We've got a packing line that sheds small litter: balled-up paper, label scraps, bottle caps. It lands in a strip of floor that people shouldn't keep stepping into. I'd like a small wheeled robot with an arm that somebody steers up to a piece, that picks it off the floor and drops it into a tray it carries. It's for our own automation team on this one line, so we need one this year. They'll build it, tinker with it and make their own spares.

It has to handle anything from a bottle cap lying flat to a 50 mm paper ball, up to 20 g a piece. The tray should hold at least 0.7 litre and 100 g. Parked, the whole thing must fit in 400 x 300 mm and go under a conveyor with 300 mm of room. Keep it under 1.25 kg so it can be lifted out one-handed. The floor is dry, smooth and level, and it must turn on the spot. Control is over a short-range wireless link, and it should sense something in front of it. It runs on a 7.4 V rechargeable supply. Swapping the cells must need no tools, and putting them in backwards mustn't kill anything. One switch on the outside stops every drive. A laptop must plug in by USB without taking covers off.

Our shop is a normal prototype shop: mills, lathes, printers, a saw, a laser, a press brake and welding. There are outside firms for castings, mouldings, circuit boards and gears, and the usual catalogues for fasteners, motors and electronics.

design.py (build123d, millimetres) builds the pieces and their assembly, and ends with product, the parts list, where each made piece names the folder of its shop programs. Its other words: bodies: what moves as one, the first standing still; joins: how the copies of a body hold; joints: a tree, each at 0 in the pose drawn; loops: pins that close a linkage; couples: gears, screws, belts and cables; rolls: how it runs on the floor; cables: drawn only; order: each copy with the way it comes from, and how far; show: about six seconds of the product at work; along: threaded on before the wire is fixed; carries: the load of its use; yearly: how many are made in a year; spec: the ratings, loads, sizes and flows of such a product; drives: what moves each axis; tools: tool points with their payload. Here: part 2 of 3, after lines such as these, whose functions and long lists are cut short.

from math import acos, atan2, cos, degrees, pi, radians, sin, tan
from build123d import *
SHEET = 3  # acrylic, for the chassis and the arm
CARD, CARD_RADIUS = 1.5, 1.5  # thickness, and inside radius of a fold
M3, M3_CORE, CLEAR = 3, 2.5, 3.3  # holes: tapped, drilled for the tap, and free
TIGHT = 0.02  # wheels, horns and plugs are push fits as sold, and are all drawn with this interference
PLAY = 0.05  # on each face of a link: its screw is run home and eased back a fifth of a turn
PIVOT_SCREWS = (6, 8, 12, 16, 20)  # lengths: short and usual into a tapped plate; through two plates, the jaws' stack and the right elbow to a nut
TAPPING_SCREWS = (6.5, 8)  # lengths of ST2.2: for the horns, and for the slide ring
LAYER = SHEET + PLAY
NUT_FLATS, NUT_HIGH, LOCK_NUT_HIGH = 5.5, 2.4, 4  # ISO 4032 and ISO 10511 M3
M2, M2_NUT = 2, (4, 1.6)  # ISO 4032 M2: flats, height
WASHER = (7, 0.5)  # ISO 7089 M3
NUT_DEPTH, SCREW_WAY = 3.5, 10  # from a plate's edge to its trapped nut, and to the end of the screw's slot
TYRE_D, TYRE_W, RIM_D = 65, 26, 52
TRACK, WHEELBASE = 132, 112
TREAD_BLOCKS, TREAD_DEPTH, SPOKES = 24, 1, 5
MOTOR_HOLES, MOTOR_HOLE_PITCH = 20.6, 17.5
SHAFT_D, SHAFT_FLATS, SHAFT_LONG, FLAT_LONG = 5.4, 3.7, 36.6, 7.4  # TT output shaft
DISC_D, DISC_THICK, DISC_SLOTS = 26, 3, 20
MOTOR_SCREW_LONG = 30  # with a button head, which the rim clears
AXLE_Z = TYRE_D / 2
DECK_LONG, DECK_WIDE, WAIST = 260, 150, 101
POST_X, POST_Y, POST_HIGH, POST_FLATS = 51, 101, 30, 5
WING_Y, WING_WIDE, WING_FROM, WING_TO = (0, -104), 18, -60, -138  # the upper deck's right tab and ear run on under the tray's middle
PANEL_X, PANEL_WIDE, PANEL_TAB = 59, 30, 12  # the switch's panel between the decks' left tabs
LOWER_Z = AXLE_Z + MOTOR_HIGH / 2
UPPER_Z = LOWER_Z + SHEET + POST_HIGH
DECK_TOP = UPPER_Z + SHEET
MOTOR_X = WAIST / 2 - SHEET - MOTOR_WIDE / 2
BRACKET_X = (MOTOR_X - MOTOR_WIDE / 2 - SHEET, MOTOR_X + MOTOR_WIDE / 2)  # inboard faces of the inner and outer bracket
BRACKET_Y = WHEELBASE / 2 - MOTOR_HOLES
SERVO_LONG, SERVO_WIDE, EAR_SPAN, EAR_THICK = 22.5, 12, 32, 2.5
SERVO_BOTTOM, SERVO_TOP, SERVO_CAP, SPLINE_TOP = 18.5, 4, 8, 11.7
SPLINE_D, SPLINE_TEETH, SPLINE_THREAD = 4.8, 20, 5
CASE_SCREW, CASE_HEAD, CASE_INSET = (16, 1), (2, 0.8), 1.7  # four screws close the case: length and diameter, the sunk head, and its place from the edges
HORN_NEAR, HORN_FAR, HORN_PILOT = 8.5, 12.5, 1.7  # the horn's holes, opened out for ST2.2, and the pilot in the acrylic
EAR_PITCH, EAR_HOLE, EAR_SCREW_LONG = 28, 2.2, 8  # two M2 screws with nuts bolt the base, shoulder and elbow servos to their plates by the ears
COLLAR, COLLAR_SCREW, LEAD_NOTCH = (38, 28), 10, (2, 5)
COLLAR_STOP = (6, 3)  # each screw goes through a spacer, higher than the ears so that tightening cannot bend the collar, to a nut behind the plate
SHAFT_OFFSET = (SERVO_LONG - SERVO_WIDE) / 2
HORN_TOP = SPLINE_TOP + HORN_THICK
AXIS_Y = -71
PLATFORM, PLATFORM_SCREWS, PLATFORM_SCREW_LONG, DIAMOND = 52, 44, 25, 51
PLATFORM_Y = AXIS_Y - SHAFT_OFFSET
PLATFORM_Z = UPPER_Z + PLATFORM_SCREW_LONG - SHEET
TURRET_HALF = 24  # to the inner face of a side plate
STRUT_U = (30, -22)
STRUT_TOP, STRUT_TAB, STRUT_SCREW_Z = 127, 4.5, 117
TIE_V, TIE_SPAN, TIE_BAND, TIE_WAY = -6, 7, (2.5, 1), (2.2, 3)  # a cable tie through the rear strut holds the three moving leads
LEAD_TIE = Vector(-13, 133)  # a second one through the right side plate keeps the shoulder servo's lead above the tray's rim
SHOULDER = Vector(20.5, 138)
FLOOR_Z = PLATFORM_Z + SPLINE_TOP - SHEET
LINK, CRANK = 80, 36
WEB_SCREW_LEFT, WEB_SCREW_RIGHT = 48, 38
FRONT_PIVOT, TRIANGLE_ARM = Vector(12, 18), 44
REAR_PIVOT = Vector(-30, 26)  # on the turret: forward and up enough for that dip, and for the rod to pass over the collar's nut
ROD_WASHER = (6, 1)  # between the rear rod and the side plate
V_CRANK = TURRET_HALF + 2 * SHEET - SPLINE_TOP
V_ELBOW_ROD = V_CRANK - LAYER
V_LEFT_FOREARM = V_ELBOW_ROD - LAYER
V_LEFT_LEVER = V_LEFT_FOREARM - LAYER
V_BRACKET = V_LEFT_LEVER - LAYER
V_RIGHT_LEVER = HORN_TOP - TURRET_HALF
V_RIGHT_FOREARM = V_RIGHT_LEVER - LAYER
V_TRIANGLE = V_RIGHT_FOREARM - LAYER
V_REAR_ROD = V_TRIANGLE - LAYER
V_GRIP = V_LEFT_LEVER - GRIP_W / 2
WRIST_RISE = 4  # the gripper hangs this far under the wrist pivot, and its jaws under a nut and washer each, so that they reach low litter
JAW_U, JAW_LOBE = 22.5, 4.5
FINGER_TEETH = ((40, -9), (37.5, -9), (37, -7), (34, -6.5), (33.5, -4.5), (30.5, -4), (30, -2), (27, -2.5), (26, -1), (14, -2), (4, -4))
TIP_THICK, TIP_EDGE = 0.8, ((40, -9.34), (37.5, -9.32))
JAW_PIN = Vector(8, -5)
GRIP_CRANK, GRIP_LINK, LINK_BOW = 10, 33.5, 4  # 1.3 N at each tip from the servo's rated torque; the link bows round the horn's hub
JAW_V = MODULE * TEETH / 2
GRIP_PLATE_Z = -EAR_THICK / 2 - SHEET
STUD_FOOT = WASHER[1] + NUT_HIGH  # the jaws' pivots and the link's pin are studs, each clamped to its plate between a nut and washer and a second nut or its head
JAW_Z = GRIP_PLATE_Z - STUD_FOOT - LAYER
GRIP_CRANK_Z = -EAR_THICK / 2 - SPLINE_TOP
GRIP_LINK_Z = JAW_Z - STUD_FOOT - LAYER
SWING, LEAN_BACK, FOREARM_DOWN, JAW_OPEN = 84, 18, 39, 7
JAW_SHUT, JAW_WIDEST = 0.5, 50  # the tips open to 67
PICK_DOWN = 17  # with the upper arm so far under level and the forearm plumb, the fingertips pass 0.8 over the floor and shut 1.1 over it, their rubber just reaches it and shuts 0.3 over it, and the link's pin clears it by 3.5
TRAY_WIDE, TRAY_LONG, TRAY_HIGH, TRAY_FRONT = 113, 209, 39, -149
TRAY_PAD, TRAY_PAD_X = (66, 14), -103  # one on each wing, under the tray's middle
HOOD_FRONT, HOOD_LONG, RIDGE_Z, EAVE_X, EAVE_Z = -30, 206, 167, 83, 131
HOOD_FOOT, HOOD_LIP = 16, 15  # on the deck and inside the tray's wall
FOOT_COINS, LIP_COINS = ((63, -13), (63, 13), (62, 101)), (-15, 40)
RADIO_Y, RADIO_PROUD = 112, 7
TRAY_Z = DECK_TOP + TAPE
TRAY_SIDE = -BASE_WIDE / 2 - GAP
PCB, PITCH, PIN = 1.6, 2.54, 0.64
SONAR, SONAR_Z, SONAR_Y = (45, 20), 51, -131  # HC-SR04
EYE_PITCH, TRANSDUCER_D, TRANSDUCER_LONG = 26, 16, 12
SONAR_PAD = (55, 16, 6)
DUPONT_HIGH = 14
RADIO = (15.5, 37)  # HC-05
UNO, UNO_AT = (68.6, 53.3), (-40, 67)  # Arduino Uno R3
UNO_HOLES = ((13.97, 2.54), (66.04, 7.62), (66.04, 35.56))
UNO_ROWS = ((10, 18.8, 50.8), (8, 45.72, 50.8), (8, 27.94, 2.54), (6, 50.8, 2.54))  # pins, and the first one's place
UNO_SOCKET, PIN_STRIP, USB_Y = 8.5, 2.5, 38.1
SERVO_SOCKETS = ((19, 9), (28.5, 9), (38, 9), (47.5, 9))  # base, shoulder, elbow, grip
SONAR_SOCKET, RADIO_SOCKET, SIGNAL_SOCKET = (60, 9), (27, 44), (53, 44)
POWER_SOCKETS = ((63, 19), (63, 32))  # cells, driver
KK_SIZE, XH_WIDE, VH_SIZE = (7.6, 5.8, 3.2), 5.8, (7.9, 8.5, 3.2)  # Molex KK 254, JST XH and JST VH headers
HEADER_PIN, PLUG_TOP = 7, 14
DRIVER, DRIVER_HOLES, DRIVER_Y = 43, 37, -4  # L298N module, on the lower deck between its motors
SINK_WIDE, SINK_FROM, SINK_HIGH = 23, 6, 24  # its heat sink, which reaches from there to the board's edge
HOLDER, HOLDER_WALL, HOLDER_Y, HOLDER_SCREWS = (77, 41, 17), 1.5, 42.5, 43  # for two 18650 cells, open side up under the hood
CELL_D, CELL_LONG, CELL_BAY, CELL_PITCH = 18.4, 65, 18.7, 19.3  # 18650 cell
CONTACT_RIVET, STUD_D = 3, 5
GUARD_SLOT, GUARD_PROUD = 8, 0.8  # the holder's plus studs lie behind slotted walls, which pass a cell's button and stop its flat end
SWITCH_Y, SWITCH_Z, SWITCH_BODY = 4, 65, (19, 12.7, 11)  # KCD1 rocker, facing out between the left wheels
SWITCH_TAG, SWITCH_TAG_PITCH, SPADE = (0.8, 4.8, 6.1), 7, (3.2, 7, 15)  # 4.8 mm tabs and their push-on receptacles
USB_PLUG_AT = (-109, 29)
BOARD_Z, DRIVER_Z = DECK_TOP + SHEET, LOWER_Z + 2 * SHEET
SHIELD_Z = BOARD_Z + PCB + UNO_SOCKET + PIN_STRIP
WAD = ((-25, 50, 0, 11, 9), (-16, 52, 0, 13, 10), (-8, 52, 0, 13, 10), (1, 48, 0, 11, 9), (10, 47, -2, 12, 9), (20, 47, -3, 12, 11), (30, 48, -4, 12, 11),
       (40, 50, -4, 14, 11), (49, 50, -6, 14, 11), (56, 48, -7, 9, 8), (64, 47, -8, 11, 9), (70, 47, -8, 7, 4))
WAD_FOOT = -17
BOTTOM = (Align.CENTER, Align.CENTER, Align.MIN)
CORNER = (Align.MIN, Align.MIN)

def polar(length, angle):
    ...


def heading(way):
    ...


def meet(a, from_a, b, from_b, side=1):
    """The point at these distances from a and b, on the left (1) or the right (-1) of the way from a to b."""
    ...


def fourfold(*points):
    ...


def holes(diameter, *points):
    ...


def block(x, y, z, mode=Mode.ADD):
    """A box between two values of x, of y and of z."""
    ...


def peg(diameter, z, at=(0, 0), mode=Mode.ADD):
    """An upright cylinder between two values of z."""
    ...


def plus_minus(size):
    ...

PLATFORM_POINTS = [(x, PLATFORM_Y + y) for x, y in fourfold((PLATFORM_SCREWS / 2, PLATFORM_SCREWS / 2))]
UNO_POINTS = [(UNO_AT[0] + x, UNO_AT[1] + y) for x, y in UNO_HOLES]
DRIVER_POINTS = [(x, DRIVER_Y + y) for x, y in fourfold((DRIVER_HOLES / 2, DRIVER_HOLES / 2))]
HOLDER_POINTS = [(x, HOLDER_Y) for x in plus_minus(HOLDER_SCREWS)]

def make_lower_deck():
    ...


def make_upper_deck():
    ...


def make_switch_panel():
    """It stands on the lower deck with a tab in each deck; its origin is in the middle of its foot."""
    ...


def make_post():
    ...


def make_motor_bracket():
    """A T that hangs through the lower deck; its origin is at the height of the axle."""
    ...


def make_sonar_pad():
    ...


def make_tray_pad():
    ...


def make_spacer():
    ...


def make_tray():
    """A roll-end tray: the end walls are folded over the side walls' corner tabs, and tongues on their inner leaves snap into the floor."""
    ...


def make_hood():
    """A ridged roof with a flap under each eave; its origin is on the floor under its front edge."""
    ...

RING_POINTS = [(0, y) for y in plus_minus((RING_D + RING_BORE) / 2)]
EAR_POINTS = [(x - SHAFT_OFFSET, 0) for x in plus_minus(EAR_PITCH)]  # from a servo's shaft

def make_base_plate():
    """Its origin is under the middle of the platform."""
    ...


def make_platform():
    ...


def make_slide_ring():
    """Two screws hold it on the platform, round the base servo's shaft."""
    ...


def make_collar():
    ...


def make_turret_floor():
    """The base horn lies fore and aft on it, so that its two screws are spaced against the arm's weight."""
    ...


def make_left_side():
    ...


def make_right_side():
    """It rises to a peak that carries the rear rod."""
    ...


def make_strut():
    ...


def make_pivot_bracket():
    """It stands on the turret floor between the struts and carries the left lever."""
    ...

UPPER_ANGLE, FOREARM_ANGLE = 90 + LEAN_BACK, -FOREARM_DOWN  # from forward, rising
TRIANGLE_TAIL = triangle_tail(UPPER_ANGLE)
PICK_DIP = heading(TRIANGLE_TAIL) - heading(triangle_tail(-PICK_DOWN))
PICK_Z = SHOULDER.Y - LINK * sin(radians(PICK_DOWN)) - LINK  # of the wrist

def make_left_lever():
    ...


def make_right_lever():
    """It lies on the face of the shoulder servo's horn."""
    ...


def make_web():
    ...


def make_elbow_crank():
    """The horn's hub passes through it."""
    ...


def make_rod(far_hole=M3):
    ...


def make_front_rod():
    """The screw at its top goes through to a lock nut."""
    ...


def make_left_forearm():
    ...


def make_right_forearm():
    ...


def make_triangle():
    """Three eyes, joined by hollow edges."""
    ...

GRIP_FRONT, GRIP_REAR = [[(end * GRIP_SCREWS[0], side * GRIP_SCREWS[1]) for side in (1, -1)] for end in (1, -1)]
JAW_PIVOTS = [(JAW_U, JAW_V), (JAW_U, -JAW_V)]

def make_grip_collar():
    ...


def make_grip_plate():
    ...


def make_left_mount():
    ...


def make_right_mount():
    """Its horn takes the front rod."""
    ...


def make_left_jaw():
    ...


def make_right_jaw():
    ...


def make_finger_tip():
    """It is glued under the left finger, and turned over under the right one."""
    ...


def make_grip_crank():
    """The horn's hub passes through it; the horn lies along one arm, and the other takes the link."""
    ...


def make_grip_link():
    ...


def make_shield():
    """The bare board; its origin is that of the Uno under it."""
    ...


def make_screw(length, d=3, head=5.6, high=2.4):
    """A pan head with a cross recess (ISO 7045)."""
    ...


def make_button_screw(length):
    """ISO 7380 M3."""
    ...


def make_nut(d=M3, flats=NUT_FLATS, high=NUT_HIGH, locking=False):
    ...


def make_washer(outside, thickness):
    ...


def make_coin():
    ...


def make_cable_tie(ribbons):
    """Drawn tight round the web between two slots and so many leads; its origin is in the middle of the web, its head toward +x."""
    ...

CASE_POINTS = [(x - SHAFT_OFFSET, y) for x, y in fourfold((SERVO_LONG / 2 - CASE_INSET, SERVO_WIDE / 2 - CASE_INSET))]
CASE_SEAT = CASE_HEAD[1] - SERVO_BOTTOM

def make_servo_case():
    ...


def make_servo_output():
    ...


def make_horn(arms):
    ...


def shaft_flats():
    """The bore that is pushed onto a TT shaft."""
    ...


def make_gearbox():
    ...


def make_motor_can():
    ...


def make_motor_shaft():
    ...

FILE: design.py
def make_slotted_disc():
    with BuildPart() as disc:
        with BuildSketch():
            Circle(DISC_D / 2)
            with PolarLocations(DISC_D / 2 - 3.5, DISC_SLOTS):
                Rectangle(4, 1.4, mode=Mode.SUBTRACT)
        extrude(amount=DISC_THICK)
        with BuildSketch():
            shaft_flats()
        extrude(amount=DISC_THICK, mode=Mode.SUBTRACT)
    return disc.part


def make_rim():
    """+z is outboard."""
    hub = MOTOR_X + SHAFT_LONG / 2 - FLAT_LONG - TRACK / 2
    with BuildPart() as rim:
        peg(RIM_D, plus_minus(TYRE_W))
        peg(RIM_D - 4, plus_minus(TYRE_W), mode=Mode.SUBTRACT)
        with BuildSketch(Plane.XY.offset(TYRE_W / 2 - 6)):
            with PolarLocations(0, SPOKES, 90):
                Polygon((0, -6), (RIM_D / 2 - 1.5, -2.5), (RIM_D / 2 - 1.5, 2.5), (0, 6), align=None)
            Circle(8)
        extrude(amount=3)
        peg(9, (hub, TYRE_W / 2 - 1.5))
        peg(5, (TYRE_W / 2 - 4, TYRE_W / 2), mode=Mode.SUBTRACT)
        with BuildSketch(Plane.XY.offset(hub)):
            shaft_flats()
        extrude(amount=FLAT_LONG + 0.5, mode=Mode.SUBTRACT)
    return rim.part


def make_tyre():
    with BuildPart() as tyre:
        with BuildSketch(Plane.XZ) as section:
            with Locations((RIM_D / 2, 0)):
                Rectangle((TYRE_D - RIM_D) / 2, TYRE_W, align=(Align.MIN, Align.CENTER))
            fillet(section.sketch_local.vertices().group_by(Axis.X)[-1], 4)
            with Locations(*[(TYRE_D / 2, z) for z in (-5.5, 0, 5.5)]):
                Rectangle(2 * TREAD_DEPTH, 1, mode=Mode.SUBTRACT)
        revolve(axis=Axis.Z)
        ways = [Plane.YZ.rotated((0, 0, k * 360 / TREAD_BLOCKS)).offset(TYRE_D / 2 - 0.8 * TREAD_DEPTH) for k in range(TREAD_BLOCKS)]
        with BuildSketch(*ways):
            Polygon((-2, -13), (-1, -13), (2, 0), (-1, 13), (-2, 13), (1, 0), align=None)
        extrude(amount=2 * TREAD_DEPTH, mode=Mode.SUBTRACT)
    return tyre.part


# ================================================================ bought: electrics
def make_sonar_board():
    """+z looks ahead, +y is up."""
    with BuildPart() as board:
        with BuildSketch():
            Rectangle(*SONAR)
            holes(1.8, *fourfold((SONAR[0] / 2 - 2, SONAR[1] / 2 - 2)))
        extrude(amount=PCB)
        with BuildSketch(Plane.XY.offset(PCB)):  # crystal
            with Locations((0, 3 - SONAR[1] / 2)):
                SlotOverall(10, 4)
        extrude(amount=3.5)
        for x in (-13, 0, 13):  # chips
            block((x - 4.5, x + 4.5), (3, 7), (-1.6, 0))
        for k in range(4):
            x = (k - 1.5) * PITCH
            block((x - PIN / 2, x + PIN / 2), (SONAR[1] / 2, SONAR[1] / 2 + 6), ((PCB - PIN) / 2, (PCB + PIN) / 2))
    return board.part


def make_transducer():
    with BuildPart() as can:
        peg(TRANSDUCER_D, (0, TRANSDUCER_LONG))
        fillet(can.edges().sort_by(Axis.Z)[-1], 0.6)
        peg(TRANSDUCER_D - 3.5, (TRANSDUCER_LONG - 1, TRANSDUCER_LONG), mode=Mode.SUBTRACT)
    return can.part


def make_mesh():
    with BuildPart() as mesh:
        peg(TRANSDUCER_D - 3.5, (TRANSDUCER_LONG - 1, TRANSDUCER_LONG - 0.5))
    return mesh.part


def make_dupont(ways):
    """A socket housing, 2.54 mm pitch, with its mouths at z = 0."""
    with BuildPart() as housing:
        Box(ways * PITCH, PITCH, DUPONT_HIGH, align=BOTTOM)
        with GridLocations(PITCH, 1, ways, 1):
            Box(PIN - TIGHT, PIN - TIGHT, 7, align=BOTTOM, mode=Mode.SUBTRACT)
    return housing.part


def make_radio():
    with BuildPart() as radio:
        Box(6 * PITCH, PITCH, PIN_STRIP, align=BOTTOM)
        block(plus_minus(RADIO[0]), plus_minus(PCB), (PIN_STRIP, PIN_STRIP + RADIO[1]))
        block(plus_minus(13), (PCB / 2, PCB / 2 + 1), (RADIO[1] - 25, RADIO[1] + 2))
        block(plus_minus(9), (PCB / 2 + 1, PCB / 2 + 2), (RADIO[1] - 22, RADIO[1] - 6))
        with GridLocations(PITCH, 1, 6, 1):
            Box(PIN, PIN, 6, align=(Align.CENTER, Align.CENTER, Align.MAX))
    return radio.part


def make_uno():
    with BuildPart() as uno:
        with BuildSketch():
            RectangleRounded(*UNO, 1, align=CORNER)
            holes(3.2, *UNO_HOLES)
        extrude(amount=PCB)
        block((-6.3, 10), (USB_Y - 6, USB_Y + 6), (PCB, PCB + 10.8))  # USB-B socket
        block((-6.3, 2.2), (USB_Y - 4, USB_Y + 4), (PCB + 1.8, PCB + 9), Mode.SUBTRACT)
        block((-1.8, 10.8), (3.3, 12.3), (PCB, PCB + 10.8))  # supply socket
        block((29, 64), (12, 22), (PCB, PCB + 7))  # ATmega328P in its socket
        block((13, 24), (24, 28.5), (PCB, PCB + 3.5))  # crystal
        for x in (18, 25):
            peg(6.3, (PCB, PCB + 6), (x, 10))
        for pins, x, y in UNO_ROWS:
            block((x - PITCH / 2, x + (pins - 0.5) * PITCH), (y - PITCH / 2, y + PITCH / 2), (PCB, PCB + UNO_SOCKET))
            with Locations(*[(x + k * PITCH, y, PCB + 2) for k in range(pins)]):
                Box(PIN - TIGHT, PIN - TIGHT, UNO_SOCKET, align=BOTTOM, mode=Mode.SUBTRACT)
    return uno.part


def make_pin_strip(pins):
    """Its origin is at the first pin, on the face that is soldered to the shield."""
    with BuildPart() as strip:
        block((-PITCH / 2, (pins - 0.5) * PITCH), plus_minus(PITCH), (-PIN_STRIP, 0))
        with Locations(*[(k * PITCH, 0, -PIN_STRIP) for k in range(pins)]):
            Box(PIN, PIN, 6, align=(Align.CENTER, Align.CENTER, Align.MAX))
    return strip.part


def make_driver():
    """The heat sink stands toward +y, the supply terminal and the input pins toward -y."""
    edge = DRIVER / 2
    with BuildPart() as driver:
        with BuildSketch():
            RectangleRounded(DRIVER, DRIVER, 1.5)
            holes(3.2, *fourfold((DRIVER_HOLES / 2, DRIVER_HOLES / 2)))
        extrude(amount=PCB)
        block(plus_minus(SINK_WIDE), (11, 13), (PCB, PCB + SINK_HIGH))
        for x in (-11, -6.6, -2.2, 2.2, 6.6, 11):
            block((x - 0.5, x + 0.5), (SINK_FROM if abs(x) > 10 else 13, edge), (PCB, PCB + SINK_HIGH))
        block(plus_minus(20), (6.5, 11), (PCB + 4, PCB + 15))  # L298N
        for x in (-6, 6):
            peg(8, (PCB, PCB + 10), (x, -4))
        for side in (1, -1):  # motor terminals
            block((side * (edge - 7.5), side * edge), (-12, -2), (PCB, PCB + 10))
            for y in (-9.5, -4.5):
                peg(3.5, (PCB + 8, PCB + 10), (side * (edge - 3.75), y), Mode.SUBTRACT)
        block((-14.5, 0.5), (-edge, 7.5 - edge), (PCB, PCB + 10))  # supply terminal
        for x in (-12, -7, -2):
            peg(3.5, (PCB + 8, PCB + 10), (x, 3.75 - edge), Mode.SUBTRACT)
        block((1, 15.2), (3 - edge, 3 + PITCH - edge), (PCB, PCB + PIN_STRIP + DUPONT_HIGH))
    return driver.part


def make_header(length, width, high):
    """A keyed header: a base with a latch wall."""
    with BuildPart() as header:
        Box(length, width, high, align=BOTTOM)
        block(plus_minus(length - 2), (width / 2 - 1, width / 2), (high, high + 6))
        block(plus_minus(length - 2), plus_minus(PIN), (high, high + HEADER_PIN))
    return header.part


def make_plug(length, width, high):
    with BuildPart() as plug:
        block(plus_minus(length), (-width / 2, width / 2 - 1), (high, PLUG_TOP))
        block(plus_minus(length - 2), plus_minus(PIN - TIGHT), (high, high + HEADER_PIN), Mode.SUBTRACT)
        block(plus_minus(length - 1), plus_minus(2), (high + HEADER_PIN, PLUG_TOP), Mode.SUBTRACT)
    return plug.part


def xh_size(ways):
    return (2.5 * ways + 2.4, XH_WIDE, 2)


def make_cell():
    with BuildPart() as cell:
        peg(CELL_D, (0, CELL_LONG - 1.2))
        chamfer(cell.edges().filter_by(GeomType.CIRCLE), 0.4)
        peg(6.6, (CELL_LONG - 1.2, CELL_LONG))
    return cell.part


CELL_Z = HOLDER_WALL + CELL_D / 2
CONTACT_LONG = (HOLDER[0] - CELL_LONG) / 2 - HOLDER_WALL


def make_holder():
    """Its floor is at z = 0; two clips reach over the middle of each cell, a slotted wall guards each plus stud, and the screws lie sunk in a rib."""
    length, width, high = HOLDER
    with BuildPart() as holder:
        Box(length, width, high, align=BOTTOM)
        block(plus_minus(length - 2 * HOLDER_WALL), plus_minus(CELL_PITCH + CELL_BAY), (HOLDER_WALL, high), Mode.SUBTRACT)
        block(plus_minus(16), plus_minus(width), (0, CELL_Z + 3.5))
        block(plus_minus(HOLDER_SCREWS + 10), plus_minus(CELL_PITCH), (0, HOLDER_WALL + 2.5))
        for y in plus_minus(CELL_PITCH):
            with Locations(Location((0, y, HOLDER_WALL + CELL_BAY / 2), (0, 90, 0))):
                Cylinder(CELL_BAY / 2, CELL_LONG, mode=Mode.SUBTRACT)
            plus = -1 if y > 0 else 1
            guard = (plus * (CELL_LONG / 2 - GUARD_PROUD), plus * (length / 2 - HOLDER_WALL))
            block(guard, (y - CELL_BAY / 2, y + CELL_BAY / 2), (HOLDER_WALL, high))
            block(guard, (y - GUARD_SLOT / 2, y + GUARD_SLOT / 2), (CELL_Z - GUARD_SLOT / 2, high), Mode.SUBTRACT)
            with Locations(Location((0, y, CELL_Z), (0, 90, 0))):
                Cylinder(CONTACT_RIVET / 2, length, mode=Mode.SUBTRACT)
        with Locations(*[(x, 0, HOLDER_WALL + 2.5) for x in plus_minus(HOLDER_SCREWS)]):
            CounterBoreHole(CLEAR / 2, 2.9, 2.5)
    return holder.part


def make_contact():
    """The sprung minus contact, riveted into the holder's end wall."""
    with BuildPart() as contact:
        Cone(5, 3, CONTACT_LONG, align=BOTTOM)
        peg(CONTACT_RIVET, (-HOLDER_WALL, 0))
    return contact.part


def make_stud():
    """The fixed plus contact."""
    with BuildPart() as stud:
        peg(STUD_D, (0, CONTACT_LONG))
        peg(CONTACT_RIVET, (-HOLDER_WALL, 0))
    return stud.part


def make_switch():
    length, width, deep = SWITCH_BODY
    with BuildPart() as switch:
        block(plus_minus(length), plus_minus(width), (-deep, 0))
        block(plus_minus(21), plus_minus(15), (0, 2))
        with BuildSketch(Plane.XZ):
            Polygon((-8.3, 2), (8.3, 2), (8.3, 5.1), (0, 3.1), (-8.3, 3.1), align=None)
        extrude(amount=5, both=True)
        with BuildSketch(Plane.XZ):  # the catches behind the panel
            Polygon((length / 2, -SHEET - 4), (length / 2 + 0.6, -SHEET), (length / 2, -SHEET), align=None)
            mirror(about=Plane.YZ)
        extrude(amount=2, both=True)
        with Locations(*[(x, 0, -deep) for x in plus_minus(SWITCH_TAG_PITCH)]):
            Box(*SWITCH_TAG, align=(Align.CENTER, Align.CENTER, Align.MAX))
    return switch.part


def make_spade():
    """An insulated push-on receptacle, with its mouth at z = 0."""
    with BuildPart() as spade:
        with BuildSketch():
            RectangleRounded(*SPADE[:2], 1)
        extrude(amount=SPADE[2])
        Box(SWITCH_TAG[0] - TIGHT, SWITCH_TAG[1], SWITCH_TAG[2], align=BOTTOM, mode=Mode.SUBTRACT)
    return spade.part


def make_usb_b_plug():
    """Its nose points along +x from the shoulder at x = 0."""
    with BuildPart() as plug:
        with BuildSketch(Plane.YZ):
            RectangleRounded(12, 11, 2)
        extrude(amount=-20)
        with BuildSketch(Plane.YZ.offset(-20)):
            Circle(3.5)
        extrude(amount=-8)
        block((0, 8.5), plus_minus(8 + TIGHT), plus_minus(7.2))
    return plug.part


def make_usb_a_plug():
    """It lies on z = 0, its nose along +x from the lead at x = 0."""
    with BuildPart() as plug:
        with BuildSketch(Plane.YZ):
            with Locations((0, 4)):
                Circle(3.5)
        extrude(amount=9)
        with BuildSketch(Plane.YZ.offset(9)):
            RectangleRounded(15, 8, 2, align=(Align.CENTER, Align.MIN))
        extrude(amount=20)
        block((29, 41), plus_minus(12), (1.75, 6.25))
    return plug.part


def make_paper():
    """A crumpled sheet, dented where the jaws hold it; its foot is flat from standing on the floor, and its heel from touching the floor as the jaws pick it up."""
    count = 11
    rings = []
    for row, (z, u, v, half_u, half_v) in enumerate(WAD):
        ring = []
        for k in range(count):
            angle, crease = 2 * pi * (k + row % 2 / 2) / count, sin(7.3 * k + 3.1 * row * row)
            ring.append(Vector(u + half_u * (1 + 0.16 * crease) * cos(angle), v + half_v * (1 + 0.16 * crease) * sin(angle), z + 2 * sin(4.7 * k + 1.9 * row)))
        rings.append(ring)
    facets = []
    for row, (low, high) in enumerate(zip(rings, rings[1:])):
        for k in range(count):
            n = (k + 1) % count
            facets += [(low[k], low[n], high[n]), (low[k], high[n], high[k])] if row % 2 else [(low[k], low[n], high[k]), (low[n], high[n], high[k])]
    for ring, (z, u, v, *_), rise in ((rings[0], WAD[0], -3), (rings[-1], WAD[-1], 3)):
        facets += [(ring[k - 1], ring[k], Vector(u, v, z + rise)) for k in range(count)]
    with BuildPart() as paper:
        add(Solid(Shell([Face(Wire.make_polygon(corners)) for corners in facets])).fix())
        for side in (1, -1):
            with BuildSketch(Plane.XY.offset(JAW_Z + SHEET)):
                with Locations(Location((JAW_U, side * JAW_V), side * JAW_OPEN)):
                    Polygon(*[(x, side * y) for x, y in ((0, JAW_V), (50, JAW_V), (50, TIP_EDGE[0][1]), *TIP_EDGE, *FINGER_TEETH[2:])][::-side], align=None)
            extrude(amount=WAD_FOOT, mode=Mode.SUBTRACT)
        split(bisect_by=Plane.XY.offset(WAD_FOOT))
        split(bisect_by=Plane((0, 0, WRIST_RISE), z_dir=Vector(0, 0, 1).rotate(Axis.Y, -PICK_DIP)).offset(-PICK_Z))
    return paper.part


# ================================================================ places
def grip_crank_angle(jaw_open):
    """Where the gripper's crank points when the jaws stand open by this angle."""
    shaft, pin = Vector(SHAFT_OFFSET, 0), Vector(JAW_U, JAW_V) + JAW_PIN.rotate(Axis.Z, jaw_open)
    return heading(meet(shaft, GRIP_CRANK, pin, GRIP_LINK, -1) - shaft)


ELBOW = SHOULDER + polar(LINK, UPPER_ANGLE)
WRIST = ELBOW + polar(LINK, FOREARM_ANGLE)
TAIL = ELBOW - polar(CRANK, FOREARM_ANGLE)
CRANK_PIN = SHOULDER - polar(CRANK, FOREARM_ANGLE)
GRIP_ANGLE = grip_crank_angle(JAW_OPEN)
GRIP_PIN = Vector(SHAFT_OFFSET, 0) + polar(GRIP_CRANK, GRIP_ANGLE)
LINK_PIN = Vector(JAW_U, JAW_V) + JAW_PIN.rotate(Axis.Z, JAW_OPEN)

TURRET = Pos(0, AXIS_Y, 0) * Rot(0, 0, 270 - SWING)
GRIP_ORIGIN = WRIST - Vector(0, WRIST_RISE)
GRIPPER = TURRET * Pos(GRIP_ORIGIN.X, V_GRIP, GRIP_ORIGIN.Y)
FLIP = Rot(180, 0, 0)


def rightward(at, v, angle=0):
    """A place in the arm's plane at v, with z to the right and x rising by this angle."""
    return TURRET * Pos(at.X, v, at.Y) * Rot(90, 0, 0) * Rot(0, 0, angle)


def leftward(at, v, angle=0):
    return rightward(at, v, angle) * FLIP


def head_left(at, v):
    """A pivot screw that enters the plate whose left face is at v from the left."""
    return leftward(at, v + PLAY)


def head_right(at, v):
    return rightward(at, v - SHEET - PLAY)


def outboard(x, y, z, side):
    """A place on the chassis, mirrored to this side, with z outboard and y up."""
    return Location(Plane((side * x, y, z), (0, side, 0), (side, 0, 0)))


CORNERS = [(1, -1), (-1, -1), (1, 1), (-1, 1)]  # front left, front right, rear left, rear right
MOTORS = [Location(Plane((sx * MOTOR_X, sy * WHEELBASE / 2, AXLE_Z), (0, -sy, 0), (sx, 0, 0))) for sx, sy in CORNERS]
MOTOR_SCREWS = [(sy * BRACKET_Y, AXLE_Z + z, sx) for sx, sy in CORNERS for z in plus_minus(MOTOR_HOLE_PITCH)]
POSTS = [(sx * POST_X, sy * POST_Y) for sx, sy in CORNERS]

# Base, shoulder, elbow and gripper: each servo's case, and its output as it is turned.
SERVOS = [Pos(0, AXIS_Y, PLATFORM_Z) * Rot(0, 0, 90), leftward(SHOULDER, -TURRET_HALF - SHEET), rightward(SHOULDER, TURRET_HALF + SHEET),
          GRIPPER * Pos(SHAFT_OFFSET, 0, -EAR_THICK / 2) * FLIP]
OUTPUTS = [TURRET * Pos(0, 0, PLATFORM_Z), leftward(SHOULDER, -TURRET_HALF - SHEET, UPPER_ANGLE), rightward(SHOULDER, TURRET_HALF + SHEET, FOREARM_ANGLE + 180),
           GRIPPER * Pos(SHAFT_OFFSET, 0, -EAR_THICK / 2) * Rot(0, 0, GRIP_ANGLE - 90) * FLIP]
COLLARS = [servo * Pos(-SHAFT_OFFSET, 0, -COLLAR_STOP[1] - SHEET) for servo in SERVOS[:3]]
COLLAR_SCREWS = [collar * Pos(0, y, 0) for collar in COLLARS for y in (COLLAR_SCREW, -COLLAR_SCREW)]
EARS = [servo * Pos(*at) for servo in SERVOS[:3] for at in EAR_POINTS]
# The trapped nuts and their screws: z points out of the plate that the screw passes.
STRUT_SCREWS = [place(Vector(u, STRUT_SCREW_Z), side * (TURRET_HALF + SHEET), 0) for place, side in ((leftward, 1), (rightward, -1)) for u in STRUT_U]
WEB_SCREWS = [leftward(SHOULDER + polar(WEB_SCREW_LEFT, UPPER_ANGLE), V_LEFT_LEVER, UPPER_ANGLE + 90), rightward(SHOULDER + polar(WEB_SCREW_RIGHT, UPPER_ANGLE), V_RIGHT_LEVER - SHEET, UPPER_ANGLE + 90)]

SONAR_PLACE = Pos(0, SONAR_Y, SONAR_Z) * Rot(90, 0, 0)
UNO_PLACE = Pos(*UNO_AT, BOARD_Z)
SHIELD_TOP = Pos(*UNO_AT, SHIELD_Z + PCB)
HOLDER_PLACE = Pos(0, HOLDER_Y, DECK_TOP)
CELLS = [HOLDER_PLACE * Pos(-way * CELL_LONG / 2, -way * CELL_PITCH / 2, CELL_Z) * Rot(0, way * 90, 0) for way in (1, -1)]  # from the minus end
DRIVER_PLACE = Pos(0, DRIVER_Y, DRIVER_Z) * Rot(0, 0, 180)
SWITCH_PLACE = outboard(PANEL_X + SHEET, SWITCH_Y, SWITCH_Z, 1)
SPADES = [SWITCH_PLACE * Pos(x, 0, -SWITCH_BODY[2]) * FLIP for x in plus_minus(SWITCH_TAG_PITCH)]
RADIO_PLACE = Pos(0, RADIO_Y, RIDGE_Z + RADIO_PROUD) * Rot(0, 0, 90)
USB_PLACE = UNO_PLACE * Pos(-6.3, USB_Y, PCB + 5.4)
LOOSE_USB_PLACE = Pos(*USB_PLUG_AT, TRAY_Z + CARD) * Rot(0, 0, -115)

if __name__ == "__main__":
    bracket, post, spacer, collar, strut, rod = make_motor_bracket(), make_post(), make_spacer(), make_collar(), make_strut(), make_rod()
    gearbox, can, shaft, disc, rim, tyre = make_gearbox(), make_motor_can(), make_motor_shaft(), make_slotted_disc(), make_rim(), make_tyre()
    servo, output, horn, nut, case_screw = make_servo_case(), make_servo_output(), make_horn(1), make_nut(), make_screw(*CASE_SCREW, *CASE_HEAD)
    m3 = {length: make_screw(length) for length in (8, 12, PLATFORM_SCREW_LONG)}
    motor_screw, lock_nut, coin, collar_stop = make_button_screw(MOTOR_SCREW_LONG), make_nut(locking=True), make_coin(), make_washer(*COLLAR_STOP)
    short_pivot, pivot, long_pivot, stack_screw, elbow_screw = [make_screw(length) for length in PIVOT_SCREWS]
    pad, spade, washer, ear_nut, stud = make_tray_pad(), make_spade(), make_washer(*WASHER), make_nut(M2, *M2_NUT), make_stud()
    m2 = {length: make_screw(length, M2, 4, 1.6) for length in (5, 8)}
    horn_screw, ring_screw = [make_screw(length, 2.2, 4.2, 1.8) for length in TAPPING_SCREWS]
    transducer, mesh, cell, contact, strip, tip = make_transducer(), make_mesh(), make_cell(), make_contact(), make_pin_strip(8), make_finger_tip()
    kk, xh, vh = [(make_header(*size), make_plug(*size)) for size in (KK_SIZE, xh_size(4), VH_SIZE)]
    assembly = Compound(children=[
        Pos(0, 0, LOWER_Z) * make_lower_deck(),  # Lower deck-1
        Pos(0, 0, UPPER_Z) * make_upper_deck(),  # Upper deck-1
        *[Pos(*at, LOWER_Z + SHEET) * post for at in POSTS],  # Post
        *[Pos(*at, LOWER_Z) * FLIP * m3[8] for at in POSTS],  # Chassis screw
        *[Pos(*at, DECK_TOP) * m3[8] for at in POSTS],  # Chassis screw
        *[outboard(x, sy * BRACKET_Y, AXLE_Z, sx) * bracket for sx, sy in CORNERS for x in BRACKET_X],  # Motor bracket
        *[place * gearbox for place in MOTORS],  # Gearbox
        *[place * can for place in MOTORS],  # Motor can
        *[place * shaft for place in MOTORS],  # Motor shaft
        *[place * Pos(0, 0, -SHAFT_LONG / 2) * disc for place in MOTORS],  # Slotted disc
        *[place * Pos(0, 0, TRACK / 2 - MOTOR_X) * rim for place in MOTORS],  # Rim
        *[place * Pos(0, 0, TRACK / 2 - MOTOR_X) * tyre for place in MOTORS],  # Tyre
        *[outboard(WAIST / 2, *at) * motor_screw for at in MOTOR_SCREWS],  # Motor screw
        *[outboard(BRACKET_X[0], *at) * FLIP * lock_nut for at in MOTOR_SCREWS],  # Lock nut

        HOLDER_PLACE * make_holder(),  # Cell holder-1
        *[place * Pos(0, 0, -CONTACT_LONG) * contact for place in CELLS],  # Cell contact
        *[place * Pos(0, 0, CELL_LONG + CONTACT_LONG) * FLIP * stud for place in CELLS],  # Cell stud
        *[place * cell for place in CELLS],  # Cell
        *[Pos(*at, DECK_TOP + HOLDER_WALL) * m3[8] for at in HOLDER_POINTS],  # Holder screw
        *[Pos(*at, UPPER_Z) * FLIP * nut for at in HOLDER_POINTS],  # Holder nut
        Pos(0, SONAR_Y + SONAR_PAD[1] / 2, LOWER_Z + SHEET) * make_sonar_pad(),  # Sonar pad-1
        SONAR_PLACE * make_sonar_board(),  # Sonar board-1
        *[SONAR_PLACE * Pos(x, 0, PCB) * transducer for x in plus_minus(EYE_PITCH)],  # Transducer
        *[SONAR_PLACE * Pos(x, 0, PCB) * mesh for x in plus_minus(EYE_PITCH)],  # Transducer mesh
        Pos(0, SONAR_Y - PCB / 2, SONAR_Z + SONAR[1] / 2) * make_dupont(4),  # Sonar plug-1

        Pos(0, PLATFORM_Y, DECK_TOP) * make_base_plate(),  # Base plate-1
        Pos(0, PLATFORM_Y, PLATFORM_Z) * Rot(0, 0, 90) * make_platform(),  # Platform-1
        *[Pos(*at, UPPER_Z) * FLIP * m3[PLATFORM_SCREW_LONG] for at in PLATFORM_POINTS],  # Platform screw
        *[Pos(*at, DECK_TOP + SHEET) * nut for at in PLATFORM_POINTS],  # Platform nut
        *[place * servo for place in SERVOS],  # Servo case
        *[place * Pos(*at, CASE_SEAT) * FLIP * case_screw for place in SERVOS for at in CASE_POINTS],  # Case screw
        *[place * output for place in OUTPUTS],  # Servo output
        OUTPUTS[0] * make_horn(2),  # Double horn-1
        *[place * horn for place in OUTPUTS[1:]],  # Horn
        *[place * collar for place in COLLARS],  # Collar
        *[place * Pos(0, 0, SHEET) * collar_stop for place in COLLAR_SCREWS],  # Collar stop
        *[place * FLIP * m3[12] for place in COLLAR_SCREWS],  # Collar screw
        *[place * Pos(0, 0, 2 * SHEET + COLLAR_STOP[1]) * nut for place in COLLAR_SCREWS],  # Collar nut
        *[place * Pos(0, 0, SHEET) * m2[EAR_SCREW_LONG] for place in EARS],  # Ear screw
        *[place * Pos(0, 0, -EAR_THICK) * FLIP * ear_nut for place in EARS],  # Ear nut
        SERVOS[0] * Pos(0, 0, SHEET) * make_slide_ring(),  # Slide ring-1
        *[SERVOS[0] * Pos(*at) * FLIP * ring_screw for at in RING_POINTS],  # Ring screw
        *[OUTPUTS[k] * Pos(0, 0, HORN_TOP) * m2[5] for k in (0, 2, 3)],  # Spline screw
        OUTPUTS[1] * Pos(0, 0, HORN_TOP + SHEET) * m2[8],  # Long spline screw-1
        *[OUTPUTS[0] * Pos(x, 0, HORN_TOP) * horn_screw for x in (HORN_FAR, -HORN_FAR)],  # Horn screw
        OUTPUTS[1] * Pos(HORN_NEAR, 0, SPLINE_TOP) * FLIP * horn_screw,  # Horn screw-3
        OUTPUTS[2] * Pos(HORN_FAR, 0, HORN_TOP) * horn_screw,  # Horn screw-4
        OUTPUTS[3] * Pos(HORN_FAR, 0, HORN_TOP) * horn_screw,  # Horn screw-5

        TURRET * Pos(0, 0, FLOOR_Z) * make_turret_floor(),  # Turret floor-1
        rightward(Vector(0, 0), TURRET_HALF + SHEET) * make_left_side(),  # Left side-1
        rightward(Vector(0, 0), -TURRET_HALF) * make_right_side(),  # Right side-1
        *[TURRET * Location(Plane.YZ.offset(u - SHEET / 2)) * strut for u in STRUT_U],  # Strut
        rightward(Vector(0, 0), V_BRACKET) * make_pivot_bracket(),  # Pivot bracket-1

        *[place * m3[12] for place in STRUT_SCREWS + WEB_SCREWS],  # Slot screw
        *[place * Pos(0, 0, -SHEET - NUT_DEPTH - NUT_HIGH) * nut for place in STRUT_SCREWS + WEB_SCREWS],  # Slot nut
        TURRET * Pos(STRUT_U[1], TIE_V, STRUT_SCREW_Z) * make_cable_tie(3),  # Cable tie-1
        rightward(LEAD_TIE, -TURRET_HALF - SHEET / 2) * Rot(0, 90, 0) * make_cable_tie(1),  # Lead tie-1

        rightward(SHOULDER, V_LEFT_LEVER, UPPER_ANGLE) * make_left_lever(),  # Left lever-1
        rightward(SHOULDER, V_RIGHT_LEVER, UPPER_ANGLE) * make_right_lever(),  # Right lever-1
        rightward(SHOULDER, V_GRIP, UPPER_ANGLE) * Rot(-90, 0, 0) * Pos(0, 0, -SHEET / 2) * make_web(),  # Web-1
        rightward(SHOULDER, V_CRANK, FOREARM_ANGLE + 180) * make_elbow_crank(),  # Elbow crank-1
        rightward(TAIL, V_ELBOW_ROD, UPPER_ANGLE + 180) * rod,  # Rod-1
        rightward(SHOULDER + REAR_PIVOT, V_REAR_ROD, heading(ELBOW + TRIANGLE_TAIL - SHOULDER - REAR_PIVOT)) * rod,  # Rod-2
        rightward(WRIST + FRONT_PIVOT, V_RIGHT_FOREARM, FOREARM_ANGLE + 180) * make_front_rod(),  # Front rod-1
        rightward(ELBOW, V_LEFT_FOREARM, FOREARM_ANGLE) * make_left_forearm(),  # Left forearm-1
        rightward(ELBOW, V_RIGHT_FOREARM, FOREARM_ANGLE) * make_right_forearm(),  # Right forearm-1
        rightward(ELBOW, V_TRIANGLE) * make_triangle(),  # Triangle-1
        head_left(SHOULDER, V_LEFT_LEVER) * pivot,  # Pivot screw-1
        head_left(ELBOW, V_LEFT_FOREARM) * pivot,  # Pivot screw-2
        head_left(CRANK_PIN, V_CRANK) * pivot,  # Pivot screw-3
        head_left(TAIL, V_ELBOW_ROD) * pivot,  # Pivot screw-4
        head_left(SHOULDER + REAR_PIVOT, V_REAR_ROD) * pivot,  # Pivot screw-5
        head_left(ELBOW + TRIANGLE_TAIL, V_TRIANGLE) * pivot,  # Pivot screw-6
        head_right(WRIST + FRONT_PIVOT, V_RIGHT_FOREARM) * pivot,  # Pivot screw-7
        leftward(SHOULDER + REAR_PIVOT, -TURRET_HALF) * make_washer(*ROD_WASHER),  # Rod washer-1
        head_left(WRIST, V_LEFT_FOREARM) * short_pivot,  # Short pivot screw-1
        head_right(WRIST, V_RIGHT_FOREARM) * short_pivot,  # Short pivot screw-2
        head_right(ELBOW + FRONT_PIVOT, V_TRIANGLE) * long_pivot,  # Long pivot screw-1
        leftward(ELBOW + FRONT_PIVOT, V_RIGHT_FOREARM) * lock_nut,  # Pivot nut-1
        head_right(ELBOW, V_TRIANGLE) * elbow_screw,  # Elbow screw-1
        leftward(ELBOW, V_RIGHT_LEVER) * spacer,  # Spacer-1
        leftward(ELBOW, V_RIGHT_LEVER + SHEET) * lock_nut,  # Pivot nut-2

        GRIPPER * Pos(0, 0, EAR_THICK / 2) * make_grip_collar(),  # Grip collar-1
        GRIPPER * Pos(0, 0, GRIP_PLATE_Z) * make_grip_plate(),  # Grip plate-1
        rightward(GRIP_ORIGIN, V_LEFT_LEVER) * make_left_mount(),  # Left mount-1
        rightward(GRIP_ORIGIN, V_RIGHT_LEVER) * make_right_mount(),  # Right mount-1
        *[GRIPPER * Pos(*at, GRIP_PLATE_Z) * FLIP * m3[12] for at in GRIP_FRONT],  # Collar screw
        *[GRIPPER * Pos(*at, EAR_THICK / 2 + SHEET) * m3[12] for at in GRIP_REAR],  # Collar screw
        *[GRIPPER * Pos(*at, EAR_THICK / 2 + SHEET) * nut for at in GRIP_FRONT],  # Collar nut
        *[GRIPPER * Pos(*at, GRIP_PLATE_Z) * FLIP * nut for at in GRIP_REAR],  # Collar nut
        GRIPPER * Pos(*JAW_PIVOTS[0], JAW_Z) * Rot(0, 0, JAW_OPEN) * make_left_jaw(),  # Left jaw-1
        GRIPPER * Pos(*JAW_PIVOTS[1], JAW_Z) * Rot(0, 0, -JAW_OPEN) * make_right_jaw(),  # Right jaw-1
        GRIPPER * Pos(*JAW_PIVOTS[0], JAW_Z - TIP_THICK) * Rot(0, 0, JAW_OPEN) * tip,  # Finger tip-1
        GRIPPER * Pos(*JAW_PIVOTS[1], JAW_Z) * Rot(0, 0, -JAW_OPEN) * FLIP * tip,  # Finger tip-2
        *[GRIPPER * Pos(*at, JAW_Z - PLAY) * FLIP * stack_screw for at in JAW_PIVOTS],  # Stack screw
        *[GRIPPER * Pos(*at, GRIP_PLATE_Z - STUD_FOOT) * nut for at in JAW_PIVOTS],  # Jam nut
        *[GRIPPER * Pos(*at, GRIP_PLATE_Z) * FLIP * washer for at in JAW_PIVOTS],  # Washer
        GRIPPER * Pos(*JAW_PIVOTS[1], GRIP_PLATE_Z + SHEET) * spacer,  # Spacer-2
        GRIPPER * Pos(*JAW_PIVOTS[0], GRIP_PLATE_Z + SHEET) * nut,  # Jam nut-3
        GRIPPER * Pos(*JAW_PIVOTS[1], GRIP_PLATE_Z + 2 * SHEET) * nut,  # Jam nut-4
        GRIPPER * Pos(SHAFT_OFFSET, 0, GRIP_CRANK_Z) * Rot(0, 0, GRIP_ANGLE) * make_grip_crank(),  # Grip crank-1
        GRIPPER * Pos(GRIP_PIN.X, GRIP_PIN.Y, GRIP_LINK_Z) * Rot(0, 0, heading(LINK_PIN - GRIP_PIN)) * make_grip_link(),  # Grip link-1
        GRIPPER * Pos(GRIP_PIN.X, GRIP_PIN.Y, GRIP_CRANK_Z + LAYER) * long_pivot,  # Long pivot screw-2
        GRIPPER * Pos(GRIP_PIN.X, GRIP_PIN.Y, GRIP_LINK_Z) * FLIP * lock_nut,  # Pivot nut-3
        GRIPPER * Pos(LINK_PIN.X, LINK_PIN.Y, GRIP_LINK_Z) * FLIP * make_button_screw(PIVOT_SCREWS[3]),  # Link pin-1
        GRIPPER * Pos(LINK_PIN.X, LINK_PIN.Y, GRIP_LINK_Z + SHEET) * washer,  # Washer-3
        GRIPPER * Pos(LINK_PIN.X, LINK_PIN.Y, GRIP_LINK_Z + SHEET + WASHER[1]) * nut,  # Jam nut-5
        GRIPPER * Pos(LINK_PIN.X, LINK_PIN.Y, JAW_Z + LAYER) * lock_nut,  # Pivot nut-4
        GRIPPER * make_paper(),  # Paper-1

        *[Pos(*at, BOARD_Z - SHEET) * spacer for at in UNO_POINTS],  # Spacer
        *[Pos(*at, DRIVER_Z - SHEET) * spacer for at in DRIVER_POINTS],  # Spacer
        *[Pos(*at, BOARD_Z + PCB) * m3[12] for at in UNO_POINTS],  # Board screw
        *[Pos(*at, DRIVER_Z + PCB) * m3[12] for at in DRIVER_POINTS],  # Board screw
        *[Pos(*at, UPPER_Z) * FLIP * nut for at in UNO_POINTS],  # Board nut
        *[Pos(*at, LOWER_Z) * FLIP * nut for at in DRIVER_POINTS],  # Board nut
        UNO_PLACE * make_uno(),  # Controller-1
        DRIVER_PLACE * make_driver(),  # Wheel driver-1
        outboard(PANEL_X, SWITCH_Y, LOWER_Z + SHEET, 1) * make_switch_panel(),  # Switch panel-1
        SWITCH_PLACE * make_switch(),  # Switch-1
        *[place * spade for place in SPADES],  # Switch plug
        Pos(*UNO_AT, SHIELD_Z) * make_shield(),  # Shield-1
        SHIELD_TOP * Pos(*UNO_ROWS[0][1:], -PCB) * make_pin_strip(10),  # Long pin strip-1
        *[SHIELD_TOP * Pos(x, y, -PCB) * strip for _, x, y in UNO_ROWS[1:3]],  # Pin strip
        SHIELD_TOP * Pos(*UNO_ROWS[3][1:], -PCB) * make_pin_strip(6),  # Short pin strip-1
        *[SHIELD_TOP * Pos(*at) * kk[0] for at in SERVO_SOCKETS],  # Servo header
        *[SHIELD_TOP * Pos(*at) * kk[1] for at in SERVO_SOCKETS],  # Servo plug
        *[SHIELD_TOP * Pos(*at) * xh[0] for at in (SONAR_SOCKET, RADIO_SOCKET)],  # Sensor header
        *[SHIELD_TOP * Pos(*at) * xh[1] for at in (SONAR_SOCKET, RADIO_SOCKET)],  # Sensor plug
        SHIELD_TOP * Pos(*SIGNAL_SOCKET) * make_header(*xh_size(6)),  # Signal header-1
        SHIELD_TOP * Pos(*SIGNAL_SOCKET) * make_plug(*xh_size(6)),  # Signal plug-1
        *[SHIELD_TOP * Pos(*at) * vh[0] for at in POWER_SOCKETS],  # Power header
        *[SHIELD_TOP * Pos(*at) * vh[1] for at in POWER_SOCKETS],  # Power plug
        USB_PLACE * make_usb_b_plug(),  # USB-B plug-1
        LOOSE_USB_PLACE * make_usb_a_plug(),  # USB-A plug-1

        *[Pos(TRAY_PAD_X, y, DECK_TOP) * pad for y in WING_Y],  # Tray pad
        Pos(TRAY_SIDE - TRAY_WIDE / 2, TRAY_FRONT + TRAY_LONG / 2, TRAY_Z) * make_tray(),  # Tray-1
        *[Pos(*at, DECK_TOP) * coin for at in FOOT_COINS],  # Hood coin
        *[Pos(TRAY_SIDE - CARD, y, TRAY_Z + TRAY_HIGH - HOOD_LIP / 2) * Rot(0, -90, 0) * coin for y in LIP_COINS],  # Hood coin
        Pos(0, HOOD_FRONT, 0) * make_hood(),  # Hood-1
        RADIO_PLACE * FLIP * make_dupont(6),  # Radio socket-1
        RADIO_PLACE * make_radio(),  # Radio-1
    ])


# ================================================================ product
def copies(name, *numbers):
    return [f"{name}-{n}" for n in numbers]


def run(name, first, last):
    return copies(name, *range(first, last + 1))


def point(place, x=0, y=0, z=0):
    return [round(c, 3) for c in (place * Pos(x, y, z)).position]


def way(place, x=0, y=0, z=0):
    return [round(c, 6) for c in (place * Pos(x, y, z)).position - place.position]


def back(direction):
    return [-c for c in direction]


def on_arm(at, v=0):
    return point(TURRET, at.X, v, at.Y)


UP, DOWN, LEFT, RIGHT, AHEAD, BEHIND = [0, 0, 1], [0, 0, -1], way(TURRET, y=1), way(TURRET, y=-1), way(TURRET, x=1), way(TURRET, x=-1)
TAN, BLACK = "#b39a64 plastic", "#1d2022 plastic"
WHEELS = ["front left wheel", "front right wheel", "rear left wheel", "rear right wheel"]


def made(name, material="acrylic", finish=TAN):
    return {name: {"folder": name.lower().replace(" ", "_"), "material": material, "finish": finish}}


def bought(name, what, finish, grams, material="ABS", **more):
    return {name: {"bought": what, "finish": finish, "material": material, "grams": grams, **more}}


def patched(name, length):
    """A pivot screw with a locking patch on its thread, as sold."""
    return bought(name, f"pan head screw DIN 7985 M3x{length} with nylon locking patch", "zinc steel", round(0.35 + 0.045 * length, 2), "cold-heading steel C10C",
                  threads=[{"male": True, "d": M3, "pitch": 0.5, "from": [0, 0, 0], "to": [0, 0, -length]}])


def hinge(name, on, moves, at, axis, **more):
    return {"name": name, "type": "hinge", "on": on, "moves": moves, "at": at, "axis": axis, **more}


def put(names, source=None, travel=30, **more):
    return {"put": [names] if isinstance(names, str) else names, **({"from": source, "travel": travel} if source else {}), **more}


def group(name, *steps):
    return {"group": name, "steps": list(steps)}


def servo_unit(n):
    return [f"Servo case-{n}", f"Servo output-{n}", *run("Case screw", 4 * n - 3, 4 * n)]


def bolt_servo(n, outside):
    """The steps that bolt a servo to its plate from this side; the collar holds the ears' nuts while their screws are driven."""
    pair = lambda name: copies(name, 2 * n - 1, 2 * n)
    return [put(servo_unit(n), outside), put(pair("Ear nut"), outside), put(pair("Collar stop"), outside), put(f"Collar-{n}", outside), put(pair("Collar screw"), outside),
            put(pair("Collar nut"), back(outside)), put(pair("Ear screw"), back(outside))]


def lead(d, finish, start, end, stations):
    """A cable through (body, point) stations; it leaves the first along start and reaches the last along end."""
    points = [Vector(at) for _, at in stations]
    ways = [start, *[list(((b - a).normalized() + (c - b).normalized()).normalized()) for a, b, c in zip(points, points[1:], points[2:])], end]
    return {"d": d, "finish": finish, "through": [[body, at, direction] for (body, at), direction in zip(stations, ways)]}


GEARMOTOR, SERVO, WHEEL = "TT geared DC motor 48:1, 6 V, 175 rpm, 1 A stalled", "SG90 micro servo, 5 V, 0.18 N m", "TT wheel 65 x 26"
SONAR_UNIT, CELL_HOLDER = "HC-SR04 ultrasonic sensor module, 5 V", "polarised holder for two 18650 cells in series, with protection board"
PIECES = {
    **made("Lower deck", finish="clear"), **made("Upper deck", finish="#dcc29c plastic"), **made("Motor bracket", finish="clear"), **made("Post", "brass C360", "brass"),
    **made("Sonar pad", "foam", "#9a968c foam"), **made("Tray pad", "foam", "white foam"), **made("Switch panel", finish="clear"), **made("Slide ring", "PTFE", "white plastic"), **made("Finger tip", "rubber", "black rubber"),
    **made("Tray", "card", "#cfae84 card"), **made("Hood", "card", "#dcb894 card"), **made("Shield", "FR4", "green"), **made("Base plate", finish="#d6c08c plastic"),
    **{k: v for name in ("Platform", "Collar", "Turret floor", "Strut", "Pivot bracket", "Left lever", "Right lever", "Web", "Elbow crank", "Rod", "Left forearm", "Triangle", "Grip collar",
                         "Grip plate", "Left mount", "Right mount", "Right jaw", "Grip crank", "Grip link", "Spacer") for k, v in made(name).items()},
    **{k: v for name in ("Left side", "Right side", "Right forearm", "Front rod", "Left jaw") for k, v in made(name, finish=BLACK).items()},
    **bought("Gearbox", GEARMOTOR, "#e8c418 plastic", 12), **bought("Motor can", GEARMOTOR, "zinc steel", 16, "steel DC01"), **bought("Motor shaft", GEARMOTOR, "white plastic", 1, "acetal (POM)"),
    **bought("Rim", WHEEL, "#e8c418 plastic", 13), **bought("Tyre", WHEEL, "black rubber", 17, "rubber"), **bought("Slotted disc", "20-slot disc for a TT shaft", "black plastic", 1.3),
    **bought("Servo case", SERVO, "#2a34a0 plastic", 8.1), **bought("Servo output", SERVO, "white plastic", 0.5, "acetal (POM)",
                                                                     threads=[{"male": False, "d": 2, "pitch": 0.4, "from": [0, 0, SPLINE_TOP], "to": [0, 0, SPLINE_TOP - SPLINE_THREAD]}]),
    **bought("Case screw", SERVO, "zinc steel", 0.1, "cold-heading steel C10C"),
    **bought("Horn", "SG90 horn, one arm", "white plastic", 0.3, "PA6"), **bought("Double horn", "SG90 horn, two arms", "white plastic", 0.4, "PA6"),
    **bought("Sonar board", SONAR_UNIT, "#1f5c8c plastic", 4, "FR4"), **bought("Transducer", SONAR_UNIT, "aluminium", 2.2, "aluminium 6061-T6"), **bought("Transducer mesh", SONAR_UNIT, "#3a3f48 plastic", 0.1),
    **bought("Sonar plug", "4-way socket housing, 2.54 mm", "black plastic", 0.6), **bought("Radio socket", "6-way socket housing, 2.54 mm", "black plastic", 0.9),
    **bought("Radio", "HC-05 Bluetooth module, 5 V", "#7f9ca8 plastic", 3.5, "FR4"), **bought("Controller", "Arduino Uno R3 controller board, 7 to 12 V", "#0f6c9c plastic", 25, "FR4"),
    **bought("Wheel driver", "L298N dual H-bridge module, 2 A a channel", "#b8222c plastic", 26, "FR4"),
    **bought("Cell holder", CELL_HOLDER, "black plastic", 12), **bought("Cell contact", CELL_HOLDER, "nickel", 0.4, "spring steel"), **bought("Cell stud", CELL_HOLDER, "nickel", 0.4, "brass C260"),
    "Cell": {"bought": "CELL 18650", "finish": "#3d7fc4 plastic", "grams": 45}, "Switch": {"bought": "SWITCH rocker", "finish": "black plastic"},
    **bought("Long pin strip", "pin header 1 x 10, 2.54 mm", "black plastic", 0.6, "PA6"), **bought("Pin strip", "pin header 1 x 8, 2.54 mm", "black plastic", 0.5, "PA6"),
    **bought("Short pin strip", "pin header 1 x 6, 2.54 mm", "black plastic", 0.4, "PA6"),
    **bought("Servo header", "Molex KK 254 header, 3-way, 4 A", "white plastic", 0.3, "PA6"), **bought("Servo plug", "Molex KK 254 plug, 3-way, 4 A", "black plastic", 0.4, "PA6"),
    **bought("Sensor header", "JST XH header, 4-way", "white plastic", 0.4, "PA6"), **bought("Sensor plug", "JST XH plug, 4-way", "white plastic", 0.4, "PA6"),
    **bought("Signal header", "JST XH header, 6-way", "white plastic", 0.6, "PA6"), **bought("Signal plug", "JST XH plug, 6-way", "white plastic", 0.6, "PA6"),
    **bought("Power header", "JST VH header, 2-way, 10 A", "white plastic", 0.6, "PA6"), **bought("Power plug", "JST VH plug, 2-way, 10 A", "white plastic", 0.7, "PA6"),
    **bought("Switch plug", "insulated push-on receptacle 4.8 x 0.8, 10 A", "#d8381e plastic", 0.6, "PA6"),
    **bought("USB-B plug", "USB lead, type B plug", "#2f74c0 plastic", 5, "PVC"), **bought("USB-A plug", "USB lead, type A plug", "#2f74c0 plastic", 5, "PVC"),
    **bought("Paper", "crumpled sheet of paper", "#e6e4f0 paper", 2.5, "card", prop=True),
    **patched("Short pivot screw", PIVOT_SCREWS[0]), **patched("Pivot screw", PIVOT_SCREWS[1]),
    **bought("Holder screw", "nylon pan head screw DIN 7985 M3x8", "white plastic", 0.1, "PA6", threads=[{"male": True, "d": M3, "pitch": 0.5, "from": [0, 0, 0], "to": [0, 0, -8]}]),
    **bought("Collar stop", "nylon spacer 3.2 x 6 x 3", "black plastic", 0.07, "PA6"), **bought("Rod washer", "nylon washer 3.2 x 6 x 1", "black plastic", 0.03, "PA6"),
    **bought("Hood coin", "self-adhesive hook-and-loop coins, 10 mm, one pair", "white plastic", 0.1, "PA6"),
    **bought("Cable tie", "cable tie 2.5 x 100", "black plastic", 0.1, "PA6", flexible=True), **bought("Lead tie", "cable tie 2.5 x 60", "black plastic", 0.1, "PA6", flexible=True),
    **{name: {"bought": f"ISO7045 M3x{length}"} for name, length in (("Chassis screw", 8), ("Collar screw", 12), ("Board screw", 12), ("Slot screw", 12), ("Platform screw", PLATFORM_SCREW_LONG),
                                                                     *zip(("Long pivot screw", "Stack screw", "Elbow screw"), PIVOT_SCREWS[2:]))},
    **{name: {"bought": "ISO4032 M3"} for name in ("Platform nut", "Slot nut", "Jam nut", "Collar nut", "Board nut", "Holder nut")}, "Washer": {"bought": "ISO7089 M3"},
    "Motor screw": {"bought": f"ISO7380 M3x{MOTOR_SCREW_LONG}"}, "Link pin": {"bought": f"ISO7380 M3x{PIVOT_SCREWS[3]}"}, "Lock nut": {"bought": "ISO10511 M3"}, "Pivot nut": {"bought": "ISO10511 M3"},
    "Ear screw": {"bought": f"ISO7045 M2x{EAR_SCREW_LONG}"}, "Ear nut": {"bought": "ISO4032 M2"}, "Ring screw": {"bought": f"TAPPING 2.2x{TAPPING_SCREWS[1]}"},
    "Spline screw": {"bought": "ISO7045 M2x5"}, "Long spline screw": {"bought": "ISO7045 M2x8"}, "Horn screw": {"bought": f"TAPPING 2.2x{TAPPING_SCREWS[0]}"},
}

BODIES = {
    "chassis": ["Lower deck-1"],
    **{name: [f"{piece}-{n}" for piece in ("Motor shaft", "Slotted disc", "Rim", "Tyre")] for n, name in enumerate(WHEELS, 1)},
    "turret": ["Turret floor-1", "Servo output-1", "Double horn-1", "Spline screw-1", *run("Horn screw", 1, 2), "Left side-1", "Right side-1", *run("Strut", 1, 2), "Pivot bracket-1",
               *run("Slot screw", 1, 4), *run("Slot nut", 1, 4), "Cable tie-1", *run("Servo case", 2, 3), *run("Collar", 2, 3), *run("Collar stop", 3, 6), *run("Collar screw", 3, 6), *run("Collar nut", 3, 6),
               *run("Case screw", 5, 12), *run("Ear screw", 3, 6), *run("Ear nut", 3, 6), *copies("Pivot screw", 1, 5), "Rod washer-1", "Lead tie-1"],
    "upper arm": ["Right lever-1", "Left lever-1", "Web-1", "Servo output-2", "Horn-1", "Horn screw-3", "Long spline screw-1", *run("Slot screw", 5, 6), *run("Slot nut", 5, 6), "Pivot screw-2",
                  "Elbow screw-1", "Spacer-1", "Pivot nut-2"],
    "elbow crank": ["Elbow crank-1", "Servo output-3", "Horn-2", "Horn screw-4", "Spline screw-2"],
    "elbow rod": ["Rod-1", "Pivot screw-3"],
    "forearm": ["Left forearm-1", "Pivot screw-4"],
    "right forearm": ["Right forearm-1"],
    "rear rod": ["Rod-2", "Pivot screw-6"],
    "triangle": ["Triangle-1"],
    "front rod": ["Front rod-1", "Long pivot screw-1", "Pivot nut-1"],
    "gripper": ["Grip plate-1", "Grip collar-1", "Left mount-1", "Right mount-1", "Servo case-4", *run("Collar screw", 7, 10), *run("Short pivot screw", 1, 2), "Pivot screw-7",
                *run("Case screw", 13, 16), *run("Collar nut", 7, 10), *run("Stack screw", 1, 2), *run("Washer", 1, 2), "Spacer-2", *run("Jam nut", 1, 4)],
    "grip crank": ["Grip crank-1", "Servo output-4", "Horn-3", "Horn screw-5", "Spline screw-3"],
    "grip link": ["Grip link-1", "Long pivot screw-2", "Link pin-1", "Washer-3", "Jam nut-5", *run("Pivot nut", 3, 4)],
    "left jaw": ["Left jaw-1", "Finger tip-1"],
    "right jaw": ["Right jaw-1", "Finger tip-2"],
    "litter": ["Paper-1"],
}

GRIP_SHUT, GRIP_WIDE = [round(grip_crank_angle(angle) - GRIP_ANGLE, 1) for angle in (JAW_SHUT, JAW_WIDEST)]
DROP = GRIP_ORIGIN.Y + WAD_FOOT - TRAY_Z - CARD
REACH_DOWN = {"shoulder": UPPER_ANGLE + PICK_DOWN, "elbow": 90 - FOREARM_DOWN}
